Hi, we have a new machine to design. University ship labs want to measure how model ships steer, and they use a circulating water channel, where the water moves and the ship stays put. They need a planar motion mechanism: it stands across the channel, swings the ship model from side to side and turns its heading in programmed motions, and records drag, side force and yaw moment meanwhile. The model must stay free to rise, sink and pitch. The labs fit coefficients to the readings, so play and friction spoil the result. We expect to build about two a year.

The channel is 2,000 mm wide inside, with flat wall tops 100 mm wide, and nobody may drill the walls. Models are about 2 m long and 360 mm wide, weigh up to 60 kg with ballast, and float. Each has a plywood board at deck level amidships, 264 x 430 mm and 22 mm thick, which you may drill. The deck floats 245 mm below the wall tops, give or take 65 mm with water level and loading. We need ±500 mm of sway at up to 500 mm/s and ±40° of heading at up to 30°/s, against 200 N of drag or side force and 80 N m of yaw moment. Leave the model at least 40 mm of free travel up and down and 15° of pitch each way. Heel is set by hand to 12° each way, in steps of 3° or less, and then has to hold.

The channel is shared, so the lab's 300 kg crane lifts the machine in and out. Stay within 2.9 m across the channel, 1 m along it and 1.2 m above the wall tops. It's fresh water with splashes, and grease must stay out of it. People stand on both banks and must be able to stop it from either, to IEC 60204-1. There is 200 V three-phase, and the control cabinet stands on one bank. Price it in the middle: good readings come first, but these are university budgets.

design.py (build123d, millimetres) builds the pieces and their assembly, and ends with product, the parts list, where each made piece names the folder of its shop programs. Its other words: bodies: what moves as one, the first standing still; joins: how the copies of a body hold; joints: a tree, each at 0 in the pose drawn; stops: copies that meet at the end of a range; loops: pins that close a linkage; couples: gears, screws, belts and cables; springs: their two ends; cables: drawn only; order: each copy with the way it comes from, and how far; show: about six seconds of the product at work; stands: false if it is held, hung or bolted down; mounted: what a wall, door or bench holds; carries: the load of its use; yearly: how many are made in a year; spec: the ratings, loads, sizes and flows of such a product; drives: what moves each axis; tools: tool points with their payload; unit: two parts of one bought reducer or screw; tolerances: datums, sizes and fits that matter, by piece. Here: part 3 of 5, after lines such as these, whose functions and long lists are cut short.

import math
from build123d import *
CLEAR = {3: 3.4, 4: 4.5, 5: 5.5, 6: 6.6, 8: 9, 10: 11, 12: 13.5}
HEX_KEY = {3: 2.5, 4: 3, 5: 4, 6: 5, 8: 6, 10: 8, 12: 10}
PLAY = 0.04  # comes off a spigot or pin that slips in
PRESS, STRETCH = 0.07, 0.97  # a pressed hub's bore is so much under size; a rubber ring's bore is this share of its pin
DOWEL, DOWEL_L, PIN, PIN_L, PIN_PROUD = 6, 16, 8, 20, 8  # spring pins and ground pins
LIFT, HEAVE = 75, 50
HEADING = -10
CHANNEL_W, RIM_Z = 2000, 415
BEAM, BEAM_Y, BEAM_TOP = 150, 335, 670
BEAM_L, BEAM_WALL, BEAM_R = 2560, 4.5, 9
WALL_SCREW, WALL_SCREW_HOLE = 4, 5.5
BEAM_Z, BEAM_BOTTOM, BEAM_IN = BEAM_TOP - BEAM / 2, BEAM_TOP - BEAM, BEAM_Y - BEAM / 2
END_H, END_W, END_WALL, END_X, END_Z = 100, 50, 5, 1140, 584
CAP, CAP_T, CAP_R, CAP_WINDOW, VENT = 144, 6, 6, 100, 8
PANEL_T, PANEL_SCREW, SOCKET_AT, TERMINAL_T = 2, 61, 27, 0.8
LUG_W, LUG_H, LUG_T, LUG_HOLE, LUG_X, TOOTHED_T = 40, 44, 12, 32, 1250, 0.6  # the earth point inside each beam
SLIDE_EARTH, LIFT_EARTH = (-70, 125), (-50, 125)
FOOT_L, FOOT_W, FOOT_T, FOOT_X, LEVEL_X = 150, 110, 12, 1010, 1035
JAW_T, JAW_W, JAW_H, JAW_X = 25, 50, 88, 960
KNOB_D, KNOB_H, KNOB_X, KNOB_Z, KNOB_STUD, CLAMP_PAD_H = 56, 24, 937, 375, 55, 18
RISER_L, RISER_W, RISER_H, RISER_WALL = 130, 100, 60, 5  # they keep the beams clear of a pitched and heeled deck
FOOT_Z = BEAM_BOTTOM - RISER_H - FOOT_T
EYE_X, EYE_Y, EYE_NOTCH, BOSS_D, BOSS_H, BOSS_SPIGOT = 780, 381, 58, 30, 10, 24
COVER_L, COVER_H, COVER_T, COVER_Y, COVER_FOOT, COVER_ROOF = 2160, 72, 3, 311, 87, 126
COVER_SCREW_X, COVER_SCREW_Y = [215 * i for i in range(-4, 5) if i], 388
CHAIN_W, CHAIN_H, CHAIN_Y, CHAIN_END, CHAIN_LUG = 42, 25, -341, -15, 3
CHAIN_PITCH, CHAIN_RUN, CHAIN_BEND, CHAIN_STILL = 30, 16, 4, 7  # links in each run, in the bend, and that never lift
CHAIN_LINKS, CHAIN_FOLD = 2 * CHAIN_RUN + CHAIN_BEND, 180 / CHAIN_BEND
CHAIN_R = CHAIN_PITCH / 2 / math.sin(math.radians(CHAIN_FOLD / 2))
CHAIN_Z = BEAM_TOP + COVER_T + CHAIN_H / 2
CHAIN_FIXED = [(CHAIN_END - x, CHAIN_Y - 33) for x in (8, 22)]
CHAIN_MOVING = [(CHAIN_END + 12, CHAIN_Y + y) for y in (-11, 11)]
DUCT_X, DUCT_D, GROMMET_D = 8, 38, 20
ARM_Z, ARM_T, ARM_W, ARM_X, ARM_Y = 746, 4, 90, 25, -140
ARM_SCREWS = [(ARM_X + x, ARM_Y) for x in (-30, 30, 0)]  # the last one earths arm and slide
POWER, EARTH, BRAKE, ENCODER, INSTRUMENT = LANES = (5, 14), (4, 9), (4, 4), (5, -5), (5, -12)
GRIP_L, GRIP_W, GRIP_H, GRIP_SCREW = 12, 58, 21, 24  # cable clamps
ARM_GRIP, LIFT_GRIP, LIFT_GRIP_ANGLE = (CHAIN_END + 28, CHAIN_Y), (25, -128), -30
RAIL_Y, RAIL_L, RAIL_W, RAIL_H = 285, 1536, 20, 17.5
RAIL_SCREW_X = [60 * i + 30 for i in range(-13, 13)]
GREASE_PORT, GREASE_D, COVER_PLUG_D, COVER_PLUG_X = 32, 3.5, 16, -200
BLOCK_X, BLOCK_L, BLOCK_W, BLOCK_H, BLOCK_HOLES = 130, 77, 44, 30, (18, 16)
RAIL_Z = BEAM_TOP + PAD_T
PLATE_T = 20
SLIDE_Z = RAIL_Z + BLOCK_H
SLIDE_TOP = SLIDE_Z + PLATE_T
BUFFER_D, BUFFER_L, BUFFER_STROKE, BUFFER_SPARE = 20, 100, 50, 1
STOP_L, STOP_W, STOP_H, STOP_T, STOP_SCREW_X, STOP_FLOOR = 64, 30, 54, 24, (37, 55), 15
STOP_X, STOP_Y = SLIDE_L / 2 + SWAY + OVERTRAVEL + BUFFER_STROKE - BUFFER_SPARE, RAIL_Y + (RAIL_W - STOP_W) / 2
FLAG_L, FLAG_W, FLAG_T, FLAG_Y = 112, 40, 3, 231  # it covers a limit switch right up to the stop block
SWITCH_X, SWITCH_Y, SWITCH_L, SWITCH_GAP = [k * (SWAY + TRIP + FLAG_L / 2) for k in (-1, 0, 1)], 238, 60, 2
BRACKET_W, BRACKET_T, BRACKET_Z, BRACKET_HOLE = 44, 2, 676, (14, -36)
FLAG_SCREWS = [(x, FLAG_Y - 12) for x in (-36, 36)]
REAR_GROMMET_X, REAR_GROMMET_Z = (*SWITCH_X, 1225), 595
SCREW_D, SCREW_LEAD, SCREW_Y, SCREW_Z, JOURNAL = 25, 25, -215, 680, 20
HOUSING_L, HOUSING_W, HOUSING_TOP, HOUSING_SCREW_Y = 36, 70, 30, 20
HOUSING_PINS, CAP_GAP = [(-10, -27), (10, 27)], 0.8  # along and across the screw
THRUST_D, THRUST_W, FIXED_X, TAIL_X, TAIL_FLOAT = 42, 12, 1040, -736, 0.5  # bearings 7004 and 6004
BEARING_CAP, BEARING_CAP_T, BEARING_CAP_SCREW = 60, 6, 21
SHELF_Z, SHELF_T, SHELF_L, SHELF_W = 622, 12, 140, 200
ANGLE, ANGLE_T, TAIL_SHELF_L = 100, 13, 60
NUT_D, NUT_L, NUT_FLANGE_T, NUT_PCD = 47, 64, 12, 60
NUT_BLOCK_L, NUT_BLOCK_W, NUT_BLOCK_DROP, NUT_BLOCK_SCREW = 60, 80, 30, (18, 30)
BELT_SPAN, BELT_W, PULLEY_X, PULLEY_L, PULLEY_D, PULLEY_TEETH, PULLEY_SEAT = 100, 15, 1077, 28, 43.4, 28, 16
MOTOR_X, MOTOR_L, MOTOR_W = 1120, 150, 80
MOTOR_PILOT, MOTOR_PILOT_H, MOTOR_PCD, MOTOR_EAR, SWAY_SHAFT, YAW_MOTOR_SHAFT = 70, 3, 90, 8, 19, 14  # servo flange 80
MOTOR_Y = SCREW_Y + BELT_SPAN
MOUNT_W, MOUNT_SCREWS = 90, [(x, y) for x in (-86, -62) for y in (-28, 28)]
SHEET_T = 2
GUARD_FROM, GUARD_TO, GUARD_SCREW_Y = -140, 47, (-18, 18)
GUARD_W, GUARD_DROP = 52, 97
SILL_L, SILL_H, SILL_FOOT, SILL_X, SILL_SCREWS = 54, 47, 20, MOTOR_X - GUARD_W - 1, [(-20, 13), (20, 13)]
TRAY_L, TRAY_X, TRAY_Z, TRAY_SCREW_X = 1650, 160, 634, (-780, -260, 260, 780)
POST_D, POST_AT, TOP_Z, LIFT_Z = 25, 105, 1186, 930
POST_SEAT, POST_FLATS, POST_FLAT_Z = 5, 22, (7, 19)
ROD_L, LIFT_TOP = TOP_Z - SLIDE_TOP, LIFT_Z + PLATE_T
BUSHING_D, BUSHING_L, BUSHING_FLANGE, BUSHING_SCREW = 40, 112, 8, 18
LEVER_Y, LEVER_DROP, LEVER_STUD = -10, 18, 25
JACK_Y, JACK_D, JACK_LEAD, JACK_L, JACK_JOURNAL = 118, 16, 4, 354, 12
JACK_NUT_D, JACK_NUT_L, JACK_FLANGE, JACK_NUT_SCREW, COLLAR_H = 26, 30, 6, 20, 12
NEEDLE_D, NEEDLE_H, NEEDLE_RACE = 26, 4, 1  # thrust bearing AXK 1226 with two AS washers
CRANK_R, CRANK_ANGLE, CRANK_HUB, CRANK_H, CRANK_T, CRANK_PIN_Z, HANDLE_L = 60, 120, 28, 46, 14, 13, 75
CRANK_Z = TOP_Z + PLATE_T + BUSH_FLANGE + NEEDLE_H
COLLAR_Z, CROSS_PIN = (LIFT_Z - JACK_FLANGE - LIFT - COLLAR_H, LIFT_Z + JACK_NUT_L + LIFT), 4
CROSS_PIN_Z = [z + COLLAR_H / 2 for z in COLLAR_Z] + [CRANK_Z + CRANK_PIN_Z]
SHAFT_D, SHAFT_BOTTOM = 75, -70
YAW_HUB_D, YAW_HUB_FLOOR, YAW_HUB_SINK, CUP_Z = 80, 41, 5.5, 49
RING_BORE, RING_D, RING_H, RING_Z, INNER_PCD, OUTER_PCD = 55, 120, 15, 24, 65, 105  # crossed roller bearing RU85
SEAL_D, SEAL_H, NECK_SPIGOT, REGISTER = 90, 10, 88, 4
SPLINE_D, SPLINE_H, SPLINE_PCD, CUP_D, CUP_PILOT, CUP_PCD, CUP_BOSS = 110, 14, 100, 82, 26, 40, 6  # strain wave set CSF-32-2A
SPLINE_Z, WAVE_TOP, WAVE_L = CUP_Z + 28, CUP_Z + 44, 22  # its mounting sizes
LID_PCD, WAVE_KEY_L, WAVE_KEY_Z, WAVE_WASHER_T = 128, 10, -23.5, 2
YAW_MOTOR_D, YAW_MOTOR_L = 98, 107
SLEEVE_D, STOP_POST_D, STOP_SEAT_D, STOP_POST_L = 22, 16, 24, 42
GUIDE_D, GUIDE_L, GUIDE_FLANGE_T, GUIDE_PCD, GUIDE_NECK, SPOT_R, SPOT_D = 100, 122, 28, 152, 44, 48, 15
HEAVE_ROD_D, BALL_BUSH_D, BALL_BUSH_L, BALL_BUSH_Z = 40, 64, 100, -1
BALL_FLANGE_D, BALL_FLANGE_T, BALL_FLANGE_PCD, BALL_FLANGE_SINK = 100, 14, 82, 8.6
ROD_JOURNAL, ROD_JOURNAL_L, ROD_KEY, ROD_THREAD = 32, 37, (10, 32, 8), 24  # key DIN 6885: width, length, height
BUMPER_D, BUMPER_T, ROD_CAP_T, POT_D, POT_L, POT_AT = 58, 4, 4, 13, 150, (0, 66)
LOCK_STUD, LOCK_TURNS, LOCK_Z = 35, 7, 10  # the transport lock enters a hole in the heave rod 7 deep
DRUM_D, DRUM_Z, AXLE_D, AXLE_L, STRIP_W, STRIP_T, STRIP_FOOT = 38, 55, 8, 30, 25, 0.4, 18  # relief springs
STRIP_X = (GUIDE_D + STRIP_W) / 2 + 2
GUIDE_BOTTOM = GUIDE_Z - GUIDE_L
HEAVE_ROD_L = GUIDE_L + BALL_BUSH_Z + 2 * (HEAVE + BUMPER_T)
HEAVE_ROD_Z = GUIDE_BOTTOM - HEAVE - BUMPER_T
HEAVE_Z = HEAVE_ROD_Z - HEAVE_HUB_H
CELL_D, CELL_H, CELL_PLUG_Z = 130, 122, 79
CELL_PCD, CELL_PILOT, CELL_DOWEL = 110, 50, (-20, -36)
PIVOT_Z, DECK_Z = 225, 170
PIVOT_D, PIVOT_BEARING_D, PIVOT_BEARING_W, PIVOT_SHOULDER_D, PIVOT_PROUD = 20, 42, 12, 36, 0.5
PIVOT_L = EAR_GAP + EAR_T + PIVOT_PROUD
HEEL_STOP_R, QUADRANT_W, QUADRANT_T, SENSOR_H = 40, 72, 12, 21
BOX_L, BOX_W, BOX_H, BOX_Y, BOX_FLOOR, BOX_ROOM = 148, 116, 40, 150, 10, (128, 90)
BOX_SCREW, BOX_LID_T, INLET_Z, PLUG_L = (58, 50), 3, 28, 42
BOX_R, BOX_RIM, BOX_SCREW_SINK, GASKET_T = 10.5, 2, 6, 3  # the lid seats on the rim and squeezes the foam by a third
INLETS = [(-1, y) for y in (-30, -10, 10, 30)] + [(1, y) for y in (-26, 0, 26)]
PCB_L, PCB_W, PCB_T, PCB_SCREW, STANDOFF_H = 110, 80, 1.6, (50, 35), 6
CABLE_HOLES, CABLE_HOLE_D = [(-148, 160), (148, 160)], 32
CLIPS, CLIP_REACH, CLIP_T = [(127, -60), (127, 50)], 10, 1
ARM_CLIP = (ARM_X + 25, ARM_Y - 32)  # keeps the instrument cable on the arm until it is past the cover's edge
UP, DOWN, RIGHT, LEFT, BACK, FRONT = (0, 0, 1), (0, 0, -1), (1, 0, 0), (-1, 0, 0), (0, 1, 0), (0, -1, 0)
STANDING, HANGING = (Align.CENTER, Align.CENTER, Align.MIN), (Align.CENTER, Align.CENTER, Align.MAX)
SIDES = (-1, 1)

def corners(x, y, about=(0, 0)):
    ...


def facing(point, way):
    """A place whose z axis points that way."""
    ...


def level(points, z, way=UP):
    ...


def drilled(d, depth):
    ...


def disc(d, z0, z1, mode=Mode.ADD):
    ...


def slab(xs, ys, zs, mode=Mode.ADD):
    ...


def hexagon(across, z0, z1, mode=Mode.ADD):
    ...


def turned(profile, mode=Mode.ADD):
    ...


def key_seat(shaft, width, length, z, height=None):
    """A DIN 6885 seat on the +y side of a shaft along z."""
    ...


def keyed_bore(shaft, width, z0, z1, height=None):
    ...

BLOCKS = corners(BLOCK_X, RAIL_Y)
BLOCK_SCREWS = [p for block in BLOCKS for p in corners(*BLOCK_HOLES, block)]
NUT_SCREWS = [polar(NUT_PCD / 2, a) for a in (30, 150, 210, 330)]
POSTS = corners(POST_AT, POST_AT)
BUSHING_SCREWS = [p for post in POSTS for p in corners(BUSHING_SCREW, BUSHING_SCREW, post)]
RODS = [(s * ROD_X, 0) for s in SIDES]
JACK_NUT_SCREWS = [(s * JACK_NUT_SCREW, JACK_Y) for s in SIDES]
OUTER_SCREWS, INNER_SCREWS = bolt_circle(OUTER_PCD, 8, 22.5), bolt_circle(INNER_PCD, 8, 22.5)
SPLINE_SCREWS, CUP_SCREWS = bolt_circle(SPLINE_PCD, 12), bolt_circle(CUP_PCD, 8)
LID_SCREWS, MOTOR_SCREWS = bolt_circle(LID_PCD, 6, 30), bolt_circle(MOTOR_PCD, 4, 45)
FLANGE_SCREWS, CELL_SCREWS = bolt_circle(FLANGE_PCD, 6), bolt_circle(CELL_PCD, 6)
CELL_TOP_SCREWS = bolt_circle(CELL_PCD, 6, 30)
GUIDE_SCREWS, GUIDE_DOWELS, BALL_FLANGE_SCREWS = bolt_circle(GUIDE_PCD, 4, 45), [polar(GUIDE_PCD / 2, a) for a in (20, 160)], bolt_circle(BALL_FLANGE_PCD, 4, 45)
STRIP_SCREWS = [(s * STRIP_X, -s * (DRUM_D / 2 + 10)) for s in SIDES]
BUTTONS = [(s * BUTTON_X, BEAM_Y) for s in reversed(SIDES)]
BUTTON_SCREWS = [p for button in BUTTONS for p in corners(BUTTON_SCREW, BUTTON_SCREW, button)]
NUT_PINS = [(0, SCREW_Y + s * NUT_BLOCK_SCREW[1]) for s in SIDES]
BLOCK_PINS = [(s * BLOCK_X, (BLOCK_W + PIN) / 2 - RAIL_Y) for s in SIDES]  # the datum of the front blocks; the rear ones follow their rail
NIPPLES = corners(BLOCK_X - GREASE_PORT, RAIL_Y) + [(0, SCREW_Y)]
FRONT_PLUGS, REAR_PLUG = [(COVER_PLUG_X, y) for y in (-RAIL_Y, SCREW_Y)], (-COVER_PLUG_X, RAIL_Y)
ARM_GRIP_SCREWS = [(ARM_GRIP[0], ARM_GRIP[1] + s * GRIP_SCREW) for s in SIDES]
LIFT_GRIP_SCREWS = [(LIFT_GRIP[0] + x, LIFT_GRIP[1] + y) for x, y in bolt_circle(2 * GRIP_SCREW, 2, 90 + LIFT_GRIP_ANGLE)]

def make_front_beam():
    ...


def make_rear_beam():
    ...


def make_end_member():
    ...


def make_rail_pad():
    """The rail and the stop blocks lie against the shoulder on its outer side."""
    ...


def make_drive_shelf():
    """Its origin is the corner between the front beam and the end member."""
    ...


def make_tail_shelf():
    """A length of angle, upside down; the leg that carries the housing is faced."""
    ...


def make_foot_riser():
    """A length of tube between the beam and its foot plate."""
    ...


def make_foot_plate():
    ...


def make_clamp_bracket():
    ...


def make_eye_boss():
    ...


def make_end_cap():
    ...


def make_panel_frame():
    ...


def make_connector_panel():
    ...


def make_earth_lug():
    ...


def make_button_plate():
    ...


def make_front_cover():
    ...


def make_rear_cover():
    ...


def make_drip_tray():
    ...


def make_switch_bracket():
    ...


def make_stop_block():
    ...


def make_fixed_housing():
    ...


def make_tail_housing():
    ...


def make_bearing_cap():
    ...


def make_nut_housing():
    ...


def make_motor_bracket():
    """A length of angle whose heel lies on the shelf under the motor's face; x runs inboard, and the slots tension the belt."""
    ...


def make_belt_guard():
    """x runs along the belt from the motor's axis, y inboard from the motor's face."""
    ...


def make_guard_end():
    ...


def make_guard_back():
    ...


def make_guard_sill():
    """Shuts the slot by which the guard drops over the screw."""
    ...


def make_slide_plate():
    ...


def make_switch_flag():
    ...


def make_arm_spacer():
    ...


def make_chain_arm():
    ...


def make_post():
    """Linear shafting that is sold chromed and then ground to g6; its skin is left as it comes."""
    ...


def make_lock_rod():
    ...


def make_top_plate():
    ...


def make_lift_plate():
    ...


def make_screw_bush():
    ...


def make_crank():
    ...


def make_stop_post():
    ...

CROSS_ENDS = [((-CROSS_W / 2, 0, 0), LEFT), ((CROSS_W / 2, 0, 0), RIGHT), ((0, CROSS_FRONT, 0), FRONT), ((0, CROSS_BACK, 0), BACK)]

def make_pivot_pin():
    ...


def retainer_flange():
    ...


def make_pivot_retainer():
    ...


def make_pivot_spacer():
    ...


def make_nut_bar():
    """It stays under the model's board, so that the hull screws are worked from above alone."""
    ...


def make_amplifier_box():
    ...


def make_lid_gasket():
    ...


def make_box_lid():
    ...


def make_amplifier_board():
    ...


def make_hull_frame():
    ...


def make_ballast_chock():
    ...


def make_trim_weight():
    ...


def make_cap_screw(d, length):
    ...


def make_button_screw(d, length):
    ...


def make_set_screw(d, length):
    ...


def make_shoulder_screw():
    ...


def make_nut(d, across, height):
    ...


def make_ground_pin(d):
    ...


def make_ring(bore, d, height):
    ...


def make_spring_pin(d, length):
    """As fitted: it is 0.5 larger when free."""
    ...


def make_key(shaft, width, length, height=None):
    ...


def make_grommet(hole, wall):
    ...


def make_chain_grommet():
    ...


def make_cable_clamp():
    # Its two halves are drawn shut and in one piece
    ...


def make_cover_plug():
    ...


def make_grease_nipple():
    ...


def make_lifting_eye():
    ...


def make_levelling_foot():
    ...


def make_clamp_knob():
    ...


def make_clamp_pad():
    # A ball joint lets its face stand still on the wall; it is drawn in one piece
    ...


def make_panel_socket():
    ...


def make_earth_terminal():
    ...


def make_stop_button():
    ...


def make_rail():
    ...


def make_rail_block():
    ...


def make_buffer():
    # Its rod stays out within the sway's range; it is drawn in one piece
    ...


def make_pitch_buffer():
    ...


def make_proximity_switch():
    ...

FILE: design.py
def make_ball_screw():
    # Groove and balls are left off
    tail, shoulder, end = TAIL_X + TAIL_FLOAT, FIXED_X - 2 * THRUST_W, PULLEY_X + PULLEY_L
    with BuildPart() as screw:
        turned([(0, tail - 16), (JOURNAL, tail - 16, 1), (JOURNAL, tail + THRUST_W), (SCREW_D, tail + THRUST_W), (SCREW_D, shoulder),
                (JOURNAL, shoulder), (JOURNAL, FIXED_X + 16, 0.5), (18, FIXED_X + 16), (18, PULLEY_X), (PULLEY_SEAT, PULLEY_X), (PULLEY_SEAT, end, 0.5), (0, end)])
        key_seat(PULLEY_SEAT, 5, 16, PULLEY_X + PULLEY_L / 2)
    return screw.part


def make_ball_nut():
    with BuildPart() as nut:
        with BuildSketch():
            Circle(37)
            Rectangle(74, 49, mode=Mode.INTERSECT)
            with Locations(*NUT_SCREWS):
                Circle(CLEAR[6] / 2, mode=Mode.SUBTRACT)
        extrude(amount=NUT_FLANGE_T)
        disc(NUT_D - PLAY, NUT_FLANGE_T - NUT_L, 0)
        Hole(SCREW_D / 2 + 0.05)
        with Locations(facing((0, NUT_D / 2, -NUT_BLOCK_L / 2), BACK)):
            drilled(GREASE_D, NUT_D / 2)  # grease port, in line with the housing's passage
    return nut.part


def make_bearing_nut():
    with BuildPart() as nut:
        disc(26, 0, 7)
        hexagon(27, 7, 13)
        Hole(JOURNAL / 2)
    return nut.part


def make_pulley(bore, key):
    with BuildPart() as pulley:
        with BuildSketch(Plane.XY.offset(1.5)):
            Circle(PULLEY_D / 2)
            with PolarLocations(PULLEY_D / 2 - 0.5, PULLEY_TEETH):
                Circle(1.5, mode=Mode.SUBTRACT)
        extrude(amount=BELT_W + 2)
        disc(50, 0, 1.5)
        disc(50, BELT_W + 3.5, BELT_W + 5)
        disc(34, BELT_W + 5, PULLEY_L)
        keyed_bore(bore, key, 0, PULLEY_L)
        with Locations(facing((17, 0, PULLEY_L - 4), RIGHT)):
            drilled(4, 17)
    return pulley.part


def make_belt():
    # Its 68 teeth are left off
    with BuildPart() as belt:
        with BuildSketch():
            SlotCenterToCenter(BELT_SPAN, PULLEY_D + 3.6)
            SlotCenterToCenter(BELT_SPAN, PULLEY_D, mode=Mode.SUBTRACT)
        extrude(amount=BELT_W)
    return belt.part


def servo_ears(length):
    """The pilot, the screw holes and the flutes that let a key reach them."""
    disc(MOTOR_PILOT - PLAY, -MOTOR_PILOT_H, 0)
    with BuildSketch(Plane.XY.offset(MOTOR_EAR), mode=Mode.PRIVATE) as flutes:
        with PolarLocations(MOTOR_PCD / 2 + 10, 4, 45):
            SlotCenterToCenter(20, 14)
    extrude(flutes.sketch, length, mode=Mode.SUBTRACT)
    with Locations(*MOTOR_SCREWS):
        Hole(CLEAR[6] / 2)


def make_sway_motor():
    with BuildPart() as motor:
        with BuildSketch():
            RectangleRounded(MOTOR_W, MOTOR_W, 6)
        extrude(amount=MOTOR_L - 30)
        disc(MOTOR_W - 6, MOTOR_L - 30, MOTOR_L)
        fillet(motor.edges().sort_by(Axis.Z)[-1], 4)
        servo_ears(MOTOR_L)
        for z in (75, 95, 115):
            slab((MOTOR_W / 2, MOTOR_W / 2 + 14), (-9, 9), (z - 8, z + 4))
        disc(SWAY_SHAFT + 0.1, -3, 100, Mode.SUBTRACT)
        disc(45, 20, 90, Mode.SUBTRACT)
    return motor.part


def make_sway_rotor():
    with BuildPart() as rotor:
        turned([(0, -40), (SWAY_SHAFT, -40, 0.5), (SWAY_SHAFT, 20.1), (44, 20.1), (44, 89.9), (SWAY_SHAFT, 89.9), (SWAY_SHAFT, 99), (0, 99)])
        key_seat(SWAY_SHAFT, 6, 16, PULLEY_X + PULLEY_L / 2 - MOTOR_X)
    return rotor.part


def make_yaw_motor():
    with BuildPart() as motor:
        turned([(0, 0), (YAW_MOTOR_D + 4, 0), (YAW_MOTOR_D + 4, MOTOR_EAR), (YAW_MOTOR_D, MOTOR_EAR), (YAW_MOTOR_D, 76, 1), (YAW_MOTOR_D - 4, 76), (YAW_MOTOR_D - 4, YAW_MOTOR_L), (0, YAW_MOTOR_L)])
        fillet(motor.edges().sort_by(Axis.Z)[-1], 8)
        servo_ears(YAW_MOTOR_L)
        slab((-YAW_MOTOR_D / 2 - 8, 0), (-18, 18), (30, 50))
        disc(YAW_MOTOR_SHAFT + 3.1, -3, 70, Mode.SUBTRACT)
        disc(45, 15, 55, Mode.SUBTRACT)
    return motor.part


def make_yaw_rotor():
    journal = YAW_MOTOR_SHAFT + 3
    with BuildPart() as rotor:
        turned([(0, -19), (5, -19), (5, -30), (YAW_MOTOR_SHAFT, -30, 0.5), (YAW_MOTOR_SHAFT, -MOTOR_PILOT_H), (journal, -MOTOR_PILOT_H),
                (journal, 15.1), (44, 15.1), (44, 54.9), (journal, 54.9), (journal, 69), (0, 69)])
        key_seat(YAW_MOTOR_SHAFT, 5, WAVE_KEY_L, WAVE_KEY_Z)
    return rotor.part


def make_circular_spline():
    with BuildPart() as spline:
        turned([(CUP_D + 0.4, 0), (SPLINE_D - PLAY, 0, 0.4), (SPLINE_D - PLAY, SPLINE_H, 0.4), (CUP_D + 0.4, SPLINE_H)])
        with Locations(*SPLINE_SCREWS):
            Hole(CLEAR[5] / 2)
    return spline.part


def make_flexspline():
    # Drawn round, and without the teeth that mesh with the circular spline
    rim = SPLINE_Z + SPLINE_H - CUP_Z
    with BuildPart() as cup:
        turned([(CUP_PILOT, 0), (54, 0), (54, 3), (CUP_D, 3), (CUP_D, rim), (CUP_D - 2, rim), (CUP_D - 2, 4), (54, 4), (54, CUP_BOSS), (CUP_PILOT, CUP_BOSS)])
        with Locations(*CUP_SCREWS):
            Hole(CLEAR[8] / 2)
    return cup.part


def make_wave_generator():
    with BuildPart() as cam:
        disc(CUP_D - 2.2, -15, -3)
        disc(26, -WAVE_L, 0)
        keyed_bore(YAW_MOTOR_SHAFT, 5, -WAVE_L, 0)
    return cam.part


def make_roller_inner_ring():
    with BuildPart() as ring:
        turned([(RING_BORE, 0, 0.5), (82, 0), (82, 5), (87, RING_H / 2), (82, 10), (82, RING_H), (RING_BORE, RING_H, 0.5)])
        with Locations(*level(INNER_SCREWS, RING_H)):
            drilled(5, RING_H)
    return ring.part


def make_roller_outer_ring():
    with BuildPart() as ring:
        turned([(82.1, 0), (RING_D, 0, 0.5), (RING_D, RING_H, 0.5), (82.1, RING_H), (82.1, 10), (87.1, RING_H / 2), (82.1, 5)])
        with Locations(*OUTER_SCREWS):
            Hole(CLEAR[5] / 2)
    return ring.part


def make_lip_seal():
    with BuildPart() as seal:
        turned([(SHAFT_D + 2, 0), (SEAL_D, 0, 0.5), (SEAL_D, SEAL_H), (SEAL_D - 4, SEAL_H), (SEAL_D - 4, 2), (SHAFT_D + 5, 2), (SHAFT_D + 5, 8), (SHAFT_D, 8), (SHAFT_D, 6)])
    return seal.part


def make_post_bushing():
    with BuildPart() as bushing:
        with BuildSketch():
            RectangleRounded(48, 48, 6)
            with Locations(*corners(BUSHING_SCREW, BUSHING_SCREW)):
                Circle(CLEAR[5] / 2, mode=Mode.SUBTRACT)
        extrude(amount=BUSHING_FLANGE)
        disc(BUSHING_D - PLAY, (BUSHING_FLANGE - BUSHING_L) / 2, (BUSHING_FLANGE + BUSHING_L) / 2)
        Hole(POST_D / 2 + 0.03)  # the balls that bridge this gap are left off
    return bushing.part


def make_height_screw():
    top = CRANK_Z + CRANK_H - TOP_Z
    with BuildPart() as screw:
        turned([(0, -JACK_L), (JACK_D, -JACK_L, 2), (JACK_D, -0.3), (JACK_JOURNAL - 2 * PLAY, -0.3), (JACK_JOURNAL - 2 * PLAY, top, 1), (0, top)])
        with Locations(*[facing((0, JACK_D / 2, z - TOP_Z), BACK) for z in CROSS_PIN_Z]):
            drilled(CROSS_PIN, JACK_D)
    return screw.part


def make_height_nut():
    with BuildPart() as nut:
        with BuildSketch():
            SlotOverall(54, 28)
            with Locations(*[(x, 0) for x, _ in JACK_NUT_SCREWS]):
                Circle(CLEAR[5] / 2, mode=Mode.SUBTRACT)
        extrude(amount=-JACK_FLANGE)
        disc(JACK_NUT_D, 0, JACK_NUT_L)
        Hole(JACK_D / 2 + 0.05)
    return nut.part


def make_stop_collar():
    with BuildPart() as collar:
        disc(28, 0, COLLAR_H)
        Hole(JACK_D / 2)
        with Locations(facing((0, 14, COLLAR_H / 2), BACK)):
            drilled(CROSS_PIN, 28)
    return collar.part


def make_crank_handle():
    # The grip turns on its spindle; it is drawn in one piece
    with BuildPart() as handle:
        turned([(0, -12), (6, -12, 0.5), (6, 0), (10, 0), (10, 15), (14, 55), (12, HANDLE_L, 3), (0, HANDLE_L)])
    return handle.part


def make_clamp_lever():
    with BuildPart() as lever:
        with BuildSketch(Plane.YZ) as side:
            Polygon((0, 7), (16, 15), (64, 27), (62, 36), (14, 27), (0, 20), align=None)
            fillet([v for v in side.vertices() if v.X > 1], 4)
        extrude(amount=5, both=True)
        turned([(0, -LEVER_STUD), (6, -LEVER_STUD, 0.5), (6, 0), (12, 0), (12, 4), (16, 4), (18, 22, 2), (0, 22)])
    return lever.part


def make_wing_screw():
    with BuildPart() as screw:
        with BuildSketch(Plane.XZ) as wings:
            Polygon((-5, 3), (5, 3), (18, 10), (14, 17), (0, 8), (-14, 17), (-18, 10), align=None)
            fillet([v for v in wings.vertices() if abs(v.X) > 10], 3)
        extrude(amount=1.25, both=True)
        turned([(0, -LOCK_STUD), (8, -LOCK_STUD, 1), (8, 0), (14, 0), (10, 8), (0, 8)])
    return screw.part


def make_heave_rod():
    # Each pair of ball tracks is drawn as one groove, and its balls as a ridge in the nut
    width, length, height = ROD_KEY
    with BuildPart() as rod:
        turned([(0, -ROD_JOURNAL_L), (ROD_JOURNAL, -ROD_JOURNAL_L, 1), (ROD_JOURNAL, 0), (HEAVE_ROD_D - PLAY, 0), (HEAVE_ROD_D - PLAY, HEAVE_ROD_L, 1), (0, HEAVE_ROD_L)])
        key_seat(ROD_JOURNAL, width, length, -ROD_JOURNAL_L / 2, height)
        with PolarLocations(HEAVE_ROD_D / 2 + 1, 3, 90):
            Cylinder(3, HEAVE_ROD_L, align=STANDING, mode=Mode.SUBTRACT)
        with Locations(facing((0, 0, -ROD_JOURNAL_L), DOWN), facing((0, 0, HEAVE_ROD_L), UP)):
            drilled(12, ROD_THREAD)
        with Locations(facing((0, -HEAVE_ROD_D / 2, GUIDE_BOTTOM + LOCK_Z - HEAVE_ROD_Z), FRONT)):
            drilled(8.5, 9)
    return rod.part


def make_ball_spline_nut():
    with BuildPart() as nut:
        turned([(HEAVE_ROD_D, -BALL_BUSH_L), (BALL_BUSH_D - PLAY, -BALL_BUSH_L, 1), (BALL_BUSH_D - PLAY, -BALL_FLANGE_T), (BALL_FLANGE_D, -BALL_FLANGE_T), (BALL_FLANGE_D, 0, 1), (HEAVE_ROD_D, 0)])
        with PolarLocations(HEAVE_ROD_D / 2 + 1, 3, 90):
            Cylinder(3 - PLAY / 2, BALL_BUSH_L, align=HANGING)
        with Locations(*BALL_FLANGE_SCREWS):
            drilled(CLEAR[8], BALL_FLANGE_T)
            drilled(14, BALL_FLANGE_SINK)
    return nut.part


def make_relief_drum():
    # The coil and its drum turn on two ball bearings; they are drawn in one piece
    start = STRIP_X - SPOT_R - STRIP_W / 2
    with BuildPart() as drum:
        disc(12, 0, AXLE_L)
        disc(DRUM_D, start, start + STRIP_W)
        Hole(AXLE_D / 2)
    return drum.part


def make_relief_spring():
    """The drawn-out end of the strip, with the angle that is riveted to it."""
    face, across = -DRUM_D / 2 - STRIP_T, (-STRIP_W / 2, STRIP_W / 2)
    with BuildPart() as strip:
        slab(across, (face, face + STRIP_T), (0, GUIDE_BOTTOM + DRUM_Z - HEAVE_Z))
        slab(across, (face - SHEET_T, face), (0, STRIP_FOOT))
        slab(across, (face - STRIP_FOOT, face), (0, SHEET_T))
        with Locations((0, STRIP_SCREWS[1][1], SHEET_T)):
            drilled(CLEAR[4], SHEET_T)
    return strip.part


def make_heave_sensor():
    with BuildPart() as sensor:
        turned([(4.1, 0), (POT_D, 0, 0.5), (POT_D, POT_L, 1), (0, POT_L), (0, POT_L - 15), (4.1, POT_L - 15)])
    return sensor.part


def make_heave_sensor_rod():
    with BuildPart() as rod:
        disc(4, -8, GUIDE_BOTTOM - HEAVE_Z + HEAVE + 20)
        hexagon(7, 0, 3)
    return rod.part


def make_load_cell():
    with BuildPart() as cell:
        turned([(0, REGISTER), (CELL_PILOT, REGISTER), (CELL_PILOT, 0), (CELL_D, 0, 1), (CELL_D, 18), (CELL_D - 3, 18), (CELL_D - 3, CELL_H - 18), (CELL_D, CELL_H - 18), (CELL_D, CELL_H, 1),
                (CELL_PILOT, CELL_H), (CELL_PILOT, CELL_H - REGISTER), (0, CELL_H - REGISTER)])
        with Locations(facing((0, 5 - CELL_D / 2, CELL_PLUG_Z), FRONT)):
            Cylinder(13, 8, align=STANDING)
            Cylinder(9, 25, align=STANDING)
        with Locations(*level(CELL_TOP_SCREWS, CELL_H), *level(CELL_SCREWS, 0, DOWN)):
            drilled(6, 12)
        with Locations(*level([CELL_DOWEL], CELL_H), *level([CELL_DOWEL], 0, DOWN)):
            drilled(DOWEL, DOWEL_L / 2)
    return cell.part


def make_pitch_sensor():
    with BuildPart() as sensor:
        retainer_flange()
        disc(PIVOT_BEARING_D + 6, 0, SENSOR_H)
        disc(PIVOT_BEARING_D + 2, 0, 15, Mode.SUBTRACT)
    return sensor.part


def make_race(fit, track, width):
    """A bearing ring from the diameter that it fits to the track where it meets the other; the balls are a ridge."""
    with BuildPart() as ring:
        turned([(fit, 0, 0.3), (track, 0), (track, width / 2 - 1), (track + 2, width / 2), (track, width / 2 + 1), (track, width), (fit, width, 0.3)])
    return ring.part


def make_magnet():
    with BuildPart() as magnet:
        disc(10, 0, 2.5)
        hexagon(HEX_KEY[8] + 0.05, -3.5, 0)  # its crush ribs are left off
    return magnet.part


def make_sensor_socket():
    with BuildPart() as socket:
        turned([(0, -8), (12, -8, 0.5), (12, 14, 0.5), (0, 14)])
        hexagon(15, 0, 4)
        Hole(3.25)  # its contacts are left off
    return socket.part


def make_sensor_plug():
    with BuildPart() as plug:
        turned([(12, 6), (15, 6, 0.5), (15, 18, 0.5), (13, 18), (13, 32), (9, PLUG_L), (6.5, PLUG_L), (6.5, 14), (12, 14)])
    return plug.part


def make_cable_clip():
    with BuildPart() as clip:
        slab((-5, CLIP_REACH), (-5, 5), (0, CLIP_T))
        Hole(CLEAR[4] / 2)
        with BuildSketch(Plane.XZ):
            with Locations((CLIP_REACH, 5)):
                Circle(4.5)
                Circle(INSTRUMENT[0] / 2, mode=Mode.SUBTRACT)
        extrude(amount=5, both=True)
    return clip.part


def make_standoff():
    with BuildPart() as standoff:
        hexagon(5.5, 0, STANDOFF_H)
        disc(3, -5, 0)
        disc(3, 1, STANDOFF_H, Mode.SUBTRACT)
    return standoff.part


def chain_link():
    """Pin at the origin, eye at one pitch along x; the cheeks' ends meet when straight and when fully folded toward -z."""
    gap, half = 0.02, CHAIN_H / 2
    wedge = half * math.tan(math.radians(CHAIN_FOLD / 2))
    with BuildSketch(mode=Mode.PRIVATE) as cheek:
        Polygon((gap, half), (gap, 0), (gap + wedge, -half), (CHAIN_PITCH - gap - wedge, -half), (CHAIN_PITCH - gap, 0), (CHAIN_PITCH - gap, half), align=None)
        Circle(7.2, mode=Mode.SUBTRACT)
        with Locations((CHAIN_PITCH, 0)):
            Circle(7)
            Circle(4.1, mode=Mode.SUBTRACT)
    with BuildSketch(mode=Mode.PRIVATE) as lap:
        SlotCenterPoint((2, 0), (4, 0), CHAIN_H - 3)
    for s in SIDES:
        extrude(Plane.XZ.offset(s * CHAIN_W / 2) * cheek.sketch, 1.9, dir=(0, s, 0))
        extrude(Plane.XZ.offset(s * (CHAIN_W / 2 - 2)) * lap.sketch, 2, dir=(0, s, 0))
        with Locations(facing((0, s * CHAIN_W / 2, 0), (0, s, 0))):
            disc(8, -4, 0)
    slab((10, 18), (-CHAIN_W / 2, CHAIN_W / 2), (-half, half))
    for s in SIDES:
        slab((10, 18), (s, s * (CHAIN_W / 2 - 4)), (2 - half, half - 2), Mode.SUBTRACT)  # a divider parts power from signals


def make_chain_link():
    # Its upper bar clips open for the cables; it is drawn shut and in one piece
    with BuildPart() as link:
        chain_link()
    return link.part


def make_chain_anchor():
    with BuildPart() as anchor:
        chain_link()
        slab((-CHAIN_H, 0), (-CHAIN_W, CHAIN_W), (-CHAIN_H, CHAIN_H), Mode.SUBTRACT)
        slab((1, CHAIN_PITCH - 1), (-40, -CHAIN_W / 2), (CHAIN_H / 2 - CHAIN_LUG, CHAIN_H / 2))
        with Locations(*[(CHAIN_END - x, y - CHAIN_Y) for x, y in CHAIN_FIXED]):
            Hole(CLEAR[WALL_SCREW] / 2)
    return anchor.part


def make_chain_end():
    sole = ARM_Z + ARM_T - CHAIN_Z - 2 * CHAIN_R
    with BuildPart() as end:
        chain_link()
        slab((12, CHAIN_PITCH + 20), (-CHAIN_W / 2, CHAIN_W / 2), (sole, sole + CHAIN_LUG))
        with Locations(*[(CHAIN_PITCH + x - CHAIN_END, y - CHAIN_Y) for x, y in CHAIN_MOVING]):
            Hole(CLEAR[WALL_SCREW] / 2)
    return end.part


def chain_pins(sway=0):
    """The pins (x, z) of the cable chain, from its fixed end to the slide."""
    def track(s, run):
        turn = min(max((s - run) / CHAIN_R, 0), math.pi)
        return CHAIN_END - min(s, run) - CHAIN_R * math.sin(turn) + max(s - run - math.pi * CHAIN_R, 0), CHAIN_Z + CHAIN_R * (1 - math.cos(turn))

    lower_run = CHAIN_RUN * CHAIN_PITCH - sway / 2
    for _ in range(6):
        along, pins = 0, [(CHAIN_END, CHAIN_Z)]
        while len(pins) <= CHAIN_LINKS:
            for _ in range(9):
                along += CHAIN_PITCH - math.dist(track(along, lower_run), pins[-1])
            pins.append(track(along, lower_run))
        lower_run += (pins[-1][0] - CHAIN_END - sway) / 2
    return pins


def chain_slopes(sway=0):
    pins = chain_pins(sway)
    return [math.degrees(math.atan2(b[1] - a[1], b[0] - a[0])) for a, b in zip(pins, pins[1:])]


if __name__ == "__main__":
    m4x25, m4x30, m10x30, m10x40, m12x25 = (make_cap_screw(*size) for size in ((4, 25), (4, 30), (10, 30), (10, 40), (12, 25)))
    m5x10, m5x16, m5x20, m5x25, m5x30, m5x45, m5x70 = (make_cap_screw(5, length) for length in (10, 16, 20, 25, 30, 45, 70))
    m6x16, m6x20, m6x25, m6x40 = (make_cap_screw(6, length) for length in (16, 20, 25, 40))
    m8x20, m8x25, m8x30, m8x40, m8x45 = (make_cap_screw(8, length) for length in (20, 25, 30, 40, 45))
    button3, button4, button5 = make_button_screw(3, 5), make_button_screw(4, 10), make_button_screw(5, 10)
    sheet_screw, grub4, grub6, dowel = make_button_screw(4, 8), make_set_screw(4, 6), make_set_screw(6, 6), make_spring_pin(DOWEL, DOWEL_L)
    washer6, washer10 = make_ring(6.4, 12, 1.6), make_ring(10.5, 20, 2)
    end_member, rail_pad, foot_plate, clamp_bracket, eye_boss = make_end_member(), make_rail_pad(), make_foot_plate(), make_clamp_bracket(), make_eye_boss()
    foot_riser = make_foot_riser()
    end_cap, panel_frame, socket, panel_nut = make_end_cap(), make_panel_frame(), make_panel_socket(), make_nut(20, 24, 5)
    eye, foot, foot_nut, knob, clamp_pad = make_lifting_eye(), make_levelling_foot(), make_nut(12, 18, 6), make_clamp_knob(), make_clamp_pad()
    rail, block, stop_block, buffer = make_rail(), make_rail_block(), make_stop_block(), make_buffer()
    bracket, switch, switch_nut, grommet = make_switch_bracket(), make_proximity_switch(), make_nut(12, 17, 4), make_grommet(GROMMET_D, BEAM_WALL)
    inner_ring, outer_ring = make_race(JOURNAL, 27, THRUST_W), make_race(THRUST_D, 27.1, THRUST_W)
    post, lock_rod, bushing, lever, collar = make_post(), make_lock_rod(), make_post_bushing(), make_clamp_lever(), make_stop_collar()
    stop_post, sleeve, cross_pin = make_stop_post(), make_ring(STRETCH * STOP_POST_D, SLEEVE_D, STOP_POST_L / 2 - 1), make_spring_pin(CROSS_PIN, CRANK_HUB)
    bumper, axle, drum, strip = make_ring(STRETCH * HEAVE_ROD_D, BUMPER_D, BUMPER_T), make_shoulder_screw(), make_relief_drum(), make_relief_spring()
    pivot_inner, pivot_outer = make_race(PIVOT_D, 27, PIVOT_BEARING_W), make_race(PIVOT_BEARING_D, 27.1, PIVOT_BEARING_W)
    pivot_pin, pivot_spacer, retainer, pitch_buffer = make_pivot_pin(), make_pivot_spacer(), make_pivot_retainer(), make_pitch_buffer()
    sensor_socket, sensor_plug, standoff, lid_screw = make_sensor_socket(), make_sensor_plug(), make_standoff(), make_button_screw(4, 12)
    hull_frame, weight, chock, nut_bar, hull_pin = make_hull_frame(), make_trim_weight(), make_ballast_chock(), make_nut_bar(), make_ground_pin(PIN - PLAY)
    bearing_cap, bearing_nut, buffer_nut, pin = make_bearing_cap(), make_bearing_nut(), make_nut(BUFFER_D, 26, 6), make_ground_pin(PIN)
    guard_end, link, nipple, cover_plug = make_guard_end(), make_chain_link(), make_grease_nipple(), make_cover_plug()
    panel, button_plate, stop_button, button_nut = make_connector_panel(), make_button_plate(), make_stop_button(), make_nut(22, 27, 5)
    earth_lug, earth_terminal, toothed_washer, nut5 = make_earth_lug(), make_earth_terminal(), make_ring(5.3, 10, TOOTHED_T), make_nut(5, 8, 4.7)
    slide_grommet, clip, cable_clamp = make_grommet(CABLE_HOLE_D, PLATE_T), make_cable_clip(), make_cable_clamp()

    ends = [Rot(0, 0, 180), Rot(0, 0, 0)]
    feet = [Pos(0, y, 0) * end for end in ends for y in (-BEAM_Y, BEAM_Y)]
    stops = [Pos(0, y, RAIL_Z) * end * Pos(STOP_X, 0, 0) for end in ends for y in (-STOP_Y, STOP_Y)]
    panels = [facing((BEAM_L / 2 + CAP_T, s * BEAM_Y, BEAM_Z), RIGHT) for s in SIDES]
    ports = [place * Pos(x, y, 0) for place in panels for x, y in corners(SOCKET_AT, SOCKET_AT)]
    buttons = level(BUTTONS, BEAM_TOP)
    lugs = [facing((LUG_X, s * BEAM_Y, BEAM_BOTTOM + BEAM_WALL + LUG_HOLE), RIGHT) for s in SIDES]
    earth_screws = lugs + [Pos(*SLIDE_EARTH, SLIDE_TOP), Pos(*LIFT_EARTH, LIFT_TOP)]

    arm_earth = Pos(*ARM_SCREWS[-1], ARM_Z + ARM_T) * Rot(0, 0, 180)
    earths = [place * Rot(0, 180, 0) for place in panels] + earth_screws + [arm_earth]
    on_terminal = Pos(0, 0, TERMINAL_T + TOOTHED_T)
    screw_axis, motor_axis = facing((0, SCREW_Y, SCREW_Z), RIGHT), facing((0, MOTOR_Y, SCREW_Z), RIGHT)
    housings = [screw_axis * Pos(0, 0, FIXED_X), screw_axis * Pos(0, 0, TAIL_X) * Rot(0, 180, 0)]
    chain = [Pos(x, CHAIN_Y, z) * Rot(0, -slope, 0) for (x, z), slope in zip(chain_pins(), chain_slopes())]
    mount = Pos(MOTOR_X, MOTOR_Y, SHELF_Z)
    guard = mount * Pos(0, 0, ANGLE) * Rot(0, 0, 90)
    sill = Pos(SILL_X, SCREW_Y, SHELF_Z) * Rot(0, 0, 90)
    box = facing((0, BOX_Y, SLIDE_Z), DOWN)
    inlets = [box * facing((s * BOX_L / 2, y, INLET_Z), (s, 0, 0)) for s, y in INLETS]
    lift = Pos(0, 0, LIFT_TOP)
    crank = Pos(0, JACK_Y, 0) * Rot(0, 0, CRANK_ANGLE)
    yawed = Rot(0, 0, HEADING)
    guide, heave_rod = yawed * Pos(0, 0, GUIDE_BOTTOM), yawed * Pos(0, 0, HEAVE_ROD_Z)
    drums = [guide * end * facing((SPOT_R, 0, DRUM_Z), RIGHT) for end in ends]
    gimbal, deck = yawed * Pos(0, 0, PIVOT_Z), yawed * Pos(0, 0, DECK_Z)
    pivots = [gimbal * facing(*end) for end in CROSS_ENDS]
    retainers = [pivots[k] * Pos(0, 0, PIVOT_L) for k in (0, 3)]

    assembly = Compound(children=[
        Pos(0, -BEAM_Y, BEAM_Z) * make_front_beam(),  # Front beam-1
        Pos(0, BEAM_Y, BEAM_Z) * make_rear_beam(),  # Rear beam-1
        *[end * Pos(END_X, 0, END_Z) * end_member for end in ends],  # End member
        *[end * Pos(0, RAIL_Y, RAIL_Z) * rail_pad for end in ends],  # Rail pad
        Pos(END_X, -BEAM_IN, SHELF_Z) * make_drive_shelf(),  # Drive shelf-1
        Pos(TAIL_X + HOUSING_L / 2, -BEAM_IN, SHELF_Z) * Rot(0, 180, 0) * make_tail_shelf(),  # Tail shelf-1
        *[place * Pos(FOOT_X, 0, FOOT_Z + FOOT_T + RISER_H / 2) * foot_riser for place in feet],  # Foot riser
        *[place * Pos(FOOT_X, 0, FOOT_Z) * foot_plate for place in feet],  # Foot plate
        *[place * Pos(JAW_X, 0, FOOT_Z) * clamp_bracket for place in feet],  # Clamp bracket
        *[place * eye_boss for place in level(corners(EYE_X, EYE_Y), BEAM_TOP)],  # Eye boss
        *[facing((-BEAM_L / 2, s * BEAM_Y, BEAM_Z), LEFT) * end_cap for s in SIDES],  # End cap
        *[place * Pos(0, 0, -CAP_T) * panel_frame for place in panels],  # Panel frame
        *[place * earth_lug for place in lugs],  # Earth lug
        *[place * eye for place in level(corners(EYE_X, EYE_Y), BEAM_TOP + BOSS_H)],  # Lifting eye
        *[place * Pos(LEVEL_X, 0, RIM_Z) * foot for place in feet],  # Levelling foot
        *[place * facing((LEVEL_X, 0, FOOT_Z), DOWN) * foot_nut for place in feet],  # Foot nut
        *[place * facing((KNOB_X, 0, KNOB_Z), LEFT) * knob for place in feet],  # Clamp knob
        *[place * facing((CHANNEL_W / 2, 0, KNOB_Z), LEFT) * clamp_pad for place in feet],  # Clamp pad
        panels[0] * panel,  # Front panel-1
        panels[1] * panel,  # Rear panel-1
        *[place * hole * button5 for place in panels for hole in level(corners(PANEL_SCREW, PANEL_SCREW), PANEL_T)],  # Panel screw
        *[place * Pos(0, 0, PANEL_T) * socket for place in ports],  # Panel socket
        *[place * Rot(180, 0, 0) * panel_nut for place in ports],  # Panel nut
        *[place * button_plate for place in buttons],  # Button plate
        *[place * Pos(0, 0, PANEL_T) * stop_button for place in buttons],  # Stop button
        *[place * Rot(180, 0, 0) * button_nut for place in buttons],  # Button nut
        *[place * sheet_screw for place in level(BUTTON_SCREWS, BEAM_TOP + PANEL_T)],  # Button plate screw
        *[place * Pos(0, 0, PANEL_T) * button5 for place in panels],  # Earth stud
        *[place * earth_terminal for place in earths],  # Earth terminal
        *[place * Pos(0, 0, TERMINAL_T) * toothed_washer for place in earths],  # Earth washer
        *[place * on_terminal * nut5 for place in earths[:2]],  # Earth nut
        *[place * on_terminal * m5x10 for place in earth_screws],  # Earth screw
        arm_earth * on_terminal * m5x30,  # Arm earth screw-1
        *[Pos(0, s * RAIL_Y, RAIL_Z) * rail for s in SIDES],  # Rail
        *[Pos(x, s * RAIL_Y, RAIL_Z + RAIL_H - 8.5) * m5x16 for s in SIDES for x in RAIL_SCREW_X],  # Rail screw
        *[place * stop_block for place in stops],  # Stop block
        *[place * Pos(x, 0, STOP_FLOOR) * m6x25 for place in stops for x in STOP_SCREW_X],  # Stop block screw
        *[place * facing((BUFFER_SPARE, 0, BLOCK_H + PLATE_T / 2), LEFT) * buffer for place in stops],  # Buffer
        *[place * facing((STOP_T, 0, BLOCK_H + PLATE_T / 2), RIGHT) * buffer_nut for place in stops],  # Buffer nut
        Pos(TRAY_X, -BEAM_IN, TRAY_Z) * make_drip_tray(),  # Drip tray-1
        *[facing((TRAY_X + x, SHEET_T - BEAM_IN, TRAY_Z), BACK) * sheet_screw for x in TRAY_SCREW_X],  # Tray screw
        *[Pos(x, BEAM_IN, BRACKET_Z) * bracket for x in SWITCH_X],  # Switch bracket
        *[facing((x + s * BRACKET_HOLE[0], BEAM_IN - BRACKET_T, BRACKET_Z + BRACKET_HOLE[1]), FRONT) * sheet_screw for x in SWITCH_X for s in SIDES],  # Switch bracket screw
        *[Pos(x, SWITCH_Y, SLIDE_Z - FLAG_T - SWITCH_GAP) * switch for x in SWITCH_X],  # Sway switch
        *[facing((x, SWITCH_Y, BRACKET_Z + s * BRACKET_T / 2), (0, 0, s)) * switch_nut for s in SIDES for x in SWITCH_X],  # Sway switch nut
        *[facing((x, BEAM_IN, REAR_GROMMET_Z), FRONT) * grommet for x in REAR_GROMMET_X],  # Grommet
        Pos(0, -COVER_Y, BEAM_TOP) * make_front_cover(),  # Front cover-1
        Pos(0, COVER_Y, BEAM_TOP) * Rot(0, 0, 180) * make_rear_cover(),  # Rear cover-1
        *[Pos(x, s * COVER_SCREW_Y, BEAM_TOP + COVER_T) * sheet_screw for s in SIDES for x in COVER_SCREW_X],  # Cover screw
        *[place * cover_plug for place in level(FRONT_PLUGS + [REAR_PLUG], BEAM_TOP + COVER_H)],  # Cover plug
        Pos(DUCT_X, CHAIN_Y, BEAM_TOP + COVER_T) * make_chain_grommet(),  # Chain grommet-1
        chain[0] * make_chain_anchor(),  # Chain anchor-1
        *[place * link for place in chain[1:-1]],  # Chain link
        chain[-1] * make_chain_end(),  # Chain end-1
        *[place * button4 for place in level(CHAIN_FIXED, BEAM_TOP + COVER_T + CHAIN_LUG)],  # Chain anchor screw

        housings[0] * make_fixed_housing(),  # Fixed housing-1
        housings[1] * make_tail_housing(),  # Tail housing-1
        *[facing((x, SCREW_Y + s * HOUSING_SCREW_Y, SHELF_Z - SHELF_T), DOWN) * m8x25 for x in (FIXED_X - HOUSING_L / 2, TAIL_X + HOUSING_L / 2) for s in SIDES],  # Housing screw
        *[place * facing((x, SHELF_Z - SCREW_Z - PIN_L / 2, z - HOUSING_L / 2), BACK) * pin for place in housings for z, x in HOUSING_PINS],  # Housing dowel
        screw_axis * make_ball_screw(),  # Ball screw-1
        *[screw_axis * Pos(0, 0, FIXED_X - k * THRUST_W) * inner_ring for k in (2, 1)],  # Fixed bearing inner ring
        *[screw_axis * Pos(0, 0, FIXED_X - k * THRUST_W) * outer_ring for k in (2, 1)],  # Fixed bearing outer ring
        screw_axis * Pos(0, 0, TAIL_X + TAIL_FLOAT) * inner_ring,  # Tail bearing inner ring-1
        screw_axis * Pos(0, 0, TAIL_X + TAIL_FLOAT) * outer_ring,  # Tail bearing outer ring-1
        *[place * bearing_cap for place in housings],  # Bearing cap
        *[place * hole * m5x16 for place in housings for hole in level(corners(BEARING_CAP_SCREW, BEARING_CAP_SCREW), BEARING_CAP_T)],  # Bearing cap screw
        *[place * Pos(0, 0, -z) * bearing_nut for place, z in zip(housings, (0, TAIL_FLOAT))],  # Bearing lock nut
        screw_axis * Pos(0, 0, PULLEY_X + PULLEY_L / 2) * make_key(PULLEY_SEAT, 5, 16),  # Screw key-1
        screw_axis * Pos(0, 0, PULLEY_X) * make_pulley(PULLEY_SEAT, 5),  # Screw pulley-1
        screw_axis * facing((PULLEY_SEAT / 2 + 6, 0, PULLEY_X + PULLEY_L - 4), RIGHT) * grub4,  # Hub set screw-1
        mount * Rot(0, 0, 180) * make_motor_bracket(),  # Motor bracket-1
        *[mount * place * washer6 for place in level(MOUNT_SCREWS, ANGLE_T)],  # Bracket washer
        *[mount * place * m6x25 for place in level(MOUNT_SCREWS, ANGLE_T + 1.6)],  # Bracket screw
        motor_axis * Pos(0, 0, MOTOR_X) * make_sway_motor(),  # Sway motor-1
        motor_axis * Pos(0, 0, MOTOR_X) * make_sway_rotor(),  # Sway rotor-1
        *[motor_axis * place * m6x20 for place in level(MOTOR_SCREWS, MOTOR_X + MOTOR_EAR)],  # Sway motor screw
        motor_axis * Pos(0, 0, PULLEY_X + PULLEY_L / 2) * make_key(SWAY_SHAFT, 6, 16),  # Sway motor key-1
        motor_axis * Pos(0, 0, PULLEY_X) * make_pulley(SWAY_SHAFT, 6),  # Motor pulley-1
        motor_axis * facing((SWAY_SHAFT / 2 + 6, 0, PULLEY_X + PULLEY_L - 4), RIGHT) * grub4,  # Hub set screw-2
        screw_axis * Pos(BELT_SPAN / 2, 0, PULLEY_X + 2.5) * make_belt(),  # Belt-1
        guard * make_belt_guard(),  # Belt guard-1
        *[guard * facing((x, GUARD_W / 2, SHEET_T), RIGHT) * guard_end for x in (GUARD_FROM - SHEET_T, GUARD_TO)],  # Guard end
        guard * facing((0, 0, 0), FRONT) * make_guard_back(),  # Guard back-1
        *[mount * Pos(-ANGLE_T / 2, y, ANGLE + SHEET_T) * sheet_screw for y in GUARD_SCREW_Y],  # Guard screw
        sill * make_guard_sill(),  # Guard sill-1
        *[sill * place * sheet_screw for place in level(SILL_SCREWS, SHEET_T)],  # Sill screw

        *[place * block for place in level(BLOCKS, RAIL_Z)],  # Rail block
        screw_axis * Pos(0, 0, NUT_BLOCK_L / 2) * make_ball_nut(),  # Ball nut-1
        screw_axis * Pos(0, 0, NUT_BLOCK_L / 2) * make_nut_housing(),  # Nut housing-1
        *[screw_axis * place * m6x20 for place in level(NUT_SCREWS, NUT_BLOCK_L / 2 + NUT_FLANGE_T)],  # Ball nut screw
        Pos(0, 0, SLIDE_Z) * make_slide_plate(),  # Slide plate-1
        *[place * m5x16 for place in level(BLOCK_SCREWS, SLIDE_TOP - 9)],  # Slide screw
        *[place * m6x20 for place in level(corners(*NUT_BLOCK_SCREW, (0, SCREW_Y)), SLIDE_TOP - 10)],  # Nut housing screw
        *[place * pin for place in level(NUT_PINS, SLIDE_Z - PIN_L / 2)],  # Nut housing dowel
        *[place * pin for place in level(BLOCK_PINS, SLIDE_Z - PIN_PROUD)],  # Block dowel
        *[place * nipple for place in level(NIPPLES, SLIDE_TOP)],  # Grease nipple
        Pos(0, FLAG_Y, SLIDE_Z - FLAG_T) * make_switch_flag(),  # Switch flag-1
        *[place * button5 for place in level(FLAG_SCREWS, SLIDE_Z - FLAG_T, DOWN)],  # Flag screw
        Pos(ARM_X, ARM_Y, SLIDE_TOP) * make_arm_spacer(),  # Arm spacer-1
        Pos(ARM_X, ARM_Y, ARM_Z) * make_chain_arm(),  # Chain arm-1
        *[place * m5x30 for place in level(ARM_SCREWS[:-1], ARM_Z + ARM_T)],  # Arm screw
        *[place * sheet_screw for place in level(CHAIN_MOVING, ARM_Z + ARM_T + CHAIN_LUG)],  # Chain end screw
        Pos(*ARM_GRIP, ARM_Z + ARM_T) * cable_clamp,  # Cable clamp-1
        *[place * m4x25 for place in level(ARM_GRIP_SCREWS, ARM_Z + ARM_T + GRIP_H)],  # Arm clamp screw
        box * make_amplifier_box(),  # Amplifier box-1
        *[place * m5x25 for place in level(corners(*BOX_SCREW, (0, BOX_Y)), SLIDE_TOP - BOX_SCREW_SINK)],  # Box screw
        *[place * slide_grommet for place in level(CABLE_HOLES, SLIDE_TOP)],  # Slide grommet
        *[place * clip for place in level(CLIPS, SLIDE_TOP) + level([ARM_CLIP], ARM_Z + ARM_T)],  # Cable clip
        *[place * sheet_screw for place in level(CLIPS, SLIDE_TOP + CLIP_T) + level([ARM_CLIP], ARM_Z + ARM_T + CLIP_T)],  # Clip screw
        *[place * sensor_socket for place in inlets],  # Sensor socket
        *[place * sensor_plug for place in inlets],  # Sensor plug
        *[box * place * standoff for place in level(corners(*PCB_SCREW), BOX_FLOOR)],  # Standoff
        box * Pos(0, 0, BOX_FLOOR + STANDOFF_H) * make_amplifier_board(),  # Amplifier board-1
        *[box * place * button3 for place in level(corners(*PCB_SCREW), BOX_FLOOR + STANDOFF_H + PCB_T)],  # Board screw
        box * Pos(0, 0, BOX_H - BOX_RIM) * make_lid_gasket(),  # Lid gasket-1
        box * Pos(0, 0, BOX_H) * make_box_lid(),  # Box lid-1
        *[box * place * lid_screw for place in level(corners(*BOX_SCREW), BOX_H + BOX_LID_T)],  # Lid screw
        *[place * post for place in level(POSTS, SLIDE_TOP - POST_SEAT)],  # Post
        *[place * lock_rod for place in level(RODS, SLIDE_TOP)],  # Lock rod
        Pos(0, 0, TOP_Z) * make_top_plate(),  # Top plate-1
        *[place * washer10 for place in level(POSTS, SLIDE_Z, DOWN) + level(POSTS, TOP_Z + PLATE_T)],  # Post washer
        *[place * Pos(0, 0, 2) * m10x40 for place in level(POSTS, SLIDE_Z, DOWN) + level(POSTS, TOP_Z + PLATE_T)],  # Post screw
        *[place * m5x30 for place in level(RODS, SLIDE_Z, DOWN) + level(RODS, TOP_Z + PLATE_T)],  # Lock rod screw
        Pos(0, JACK_Y, TOP_Z + PLATE_T) * make_screw_bush(),  # Screw bush-1
        Pos(0, JACK_Y, CRANK_Z - NEEDLE_H) * make_ring(JACK_JOURNAL, NEEDLE_D, NEEDLE_RACE),  # Thrust bearing washer-1
        crank * Pos(0, 0, CRANK_Z - NEEDLE_H + NEEDLE_RACE) * make_ring(JACK_JOURNAL, NEEDLE_D, NEEDLE_H - NEEDLE_RACE),  # Thrust bearing-1
        crank * Pos(0, 0, TOP_Z) * make_height_screw(),  # Height screw-1
        *[crank * Pos(0, 0, z) * collar for z in COLLAR_Z],  # Stop collar
        crank * Pos(0, 0, CRANK_Z) * make_crank(),  # Crank-1
        *[crank * facing((0, -CRANK_HUB / 2, z), BACK) * cross_pin for z in CROSS_PIN_Z],  # Cross pin
        crank * Pos(CRANK_R, 0, CRANK_Z + CRANK_H) * make_crank_handle(),  # Crank handle-1

        lift * make_lift_plate(),  # Lift plate-1
        *[place * bushing for place in level(POSTS, LIFT_TOP)],  # Post bushing
        *[place * m5x16 for place in level(BUSHING_SCREWS, LIFT_TOP + BUSHING_FLANGE)],  # Bushing screw
        lift * Pos(*LIFT_GRIP, 0) * Rot(0, 0, LIFT_GRIP_ANGLE) * cable_clamp,  # Cable clamp-2
        *[place * m4x30 for place in level(LIFT_GRIP_SCREWS, LIFT_TOP + GRIP_H)],  # Lift clamp screw
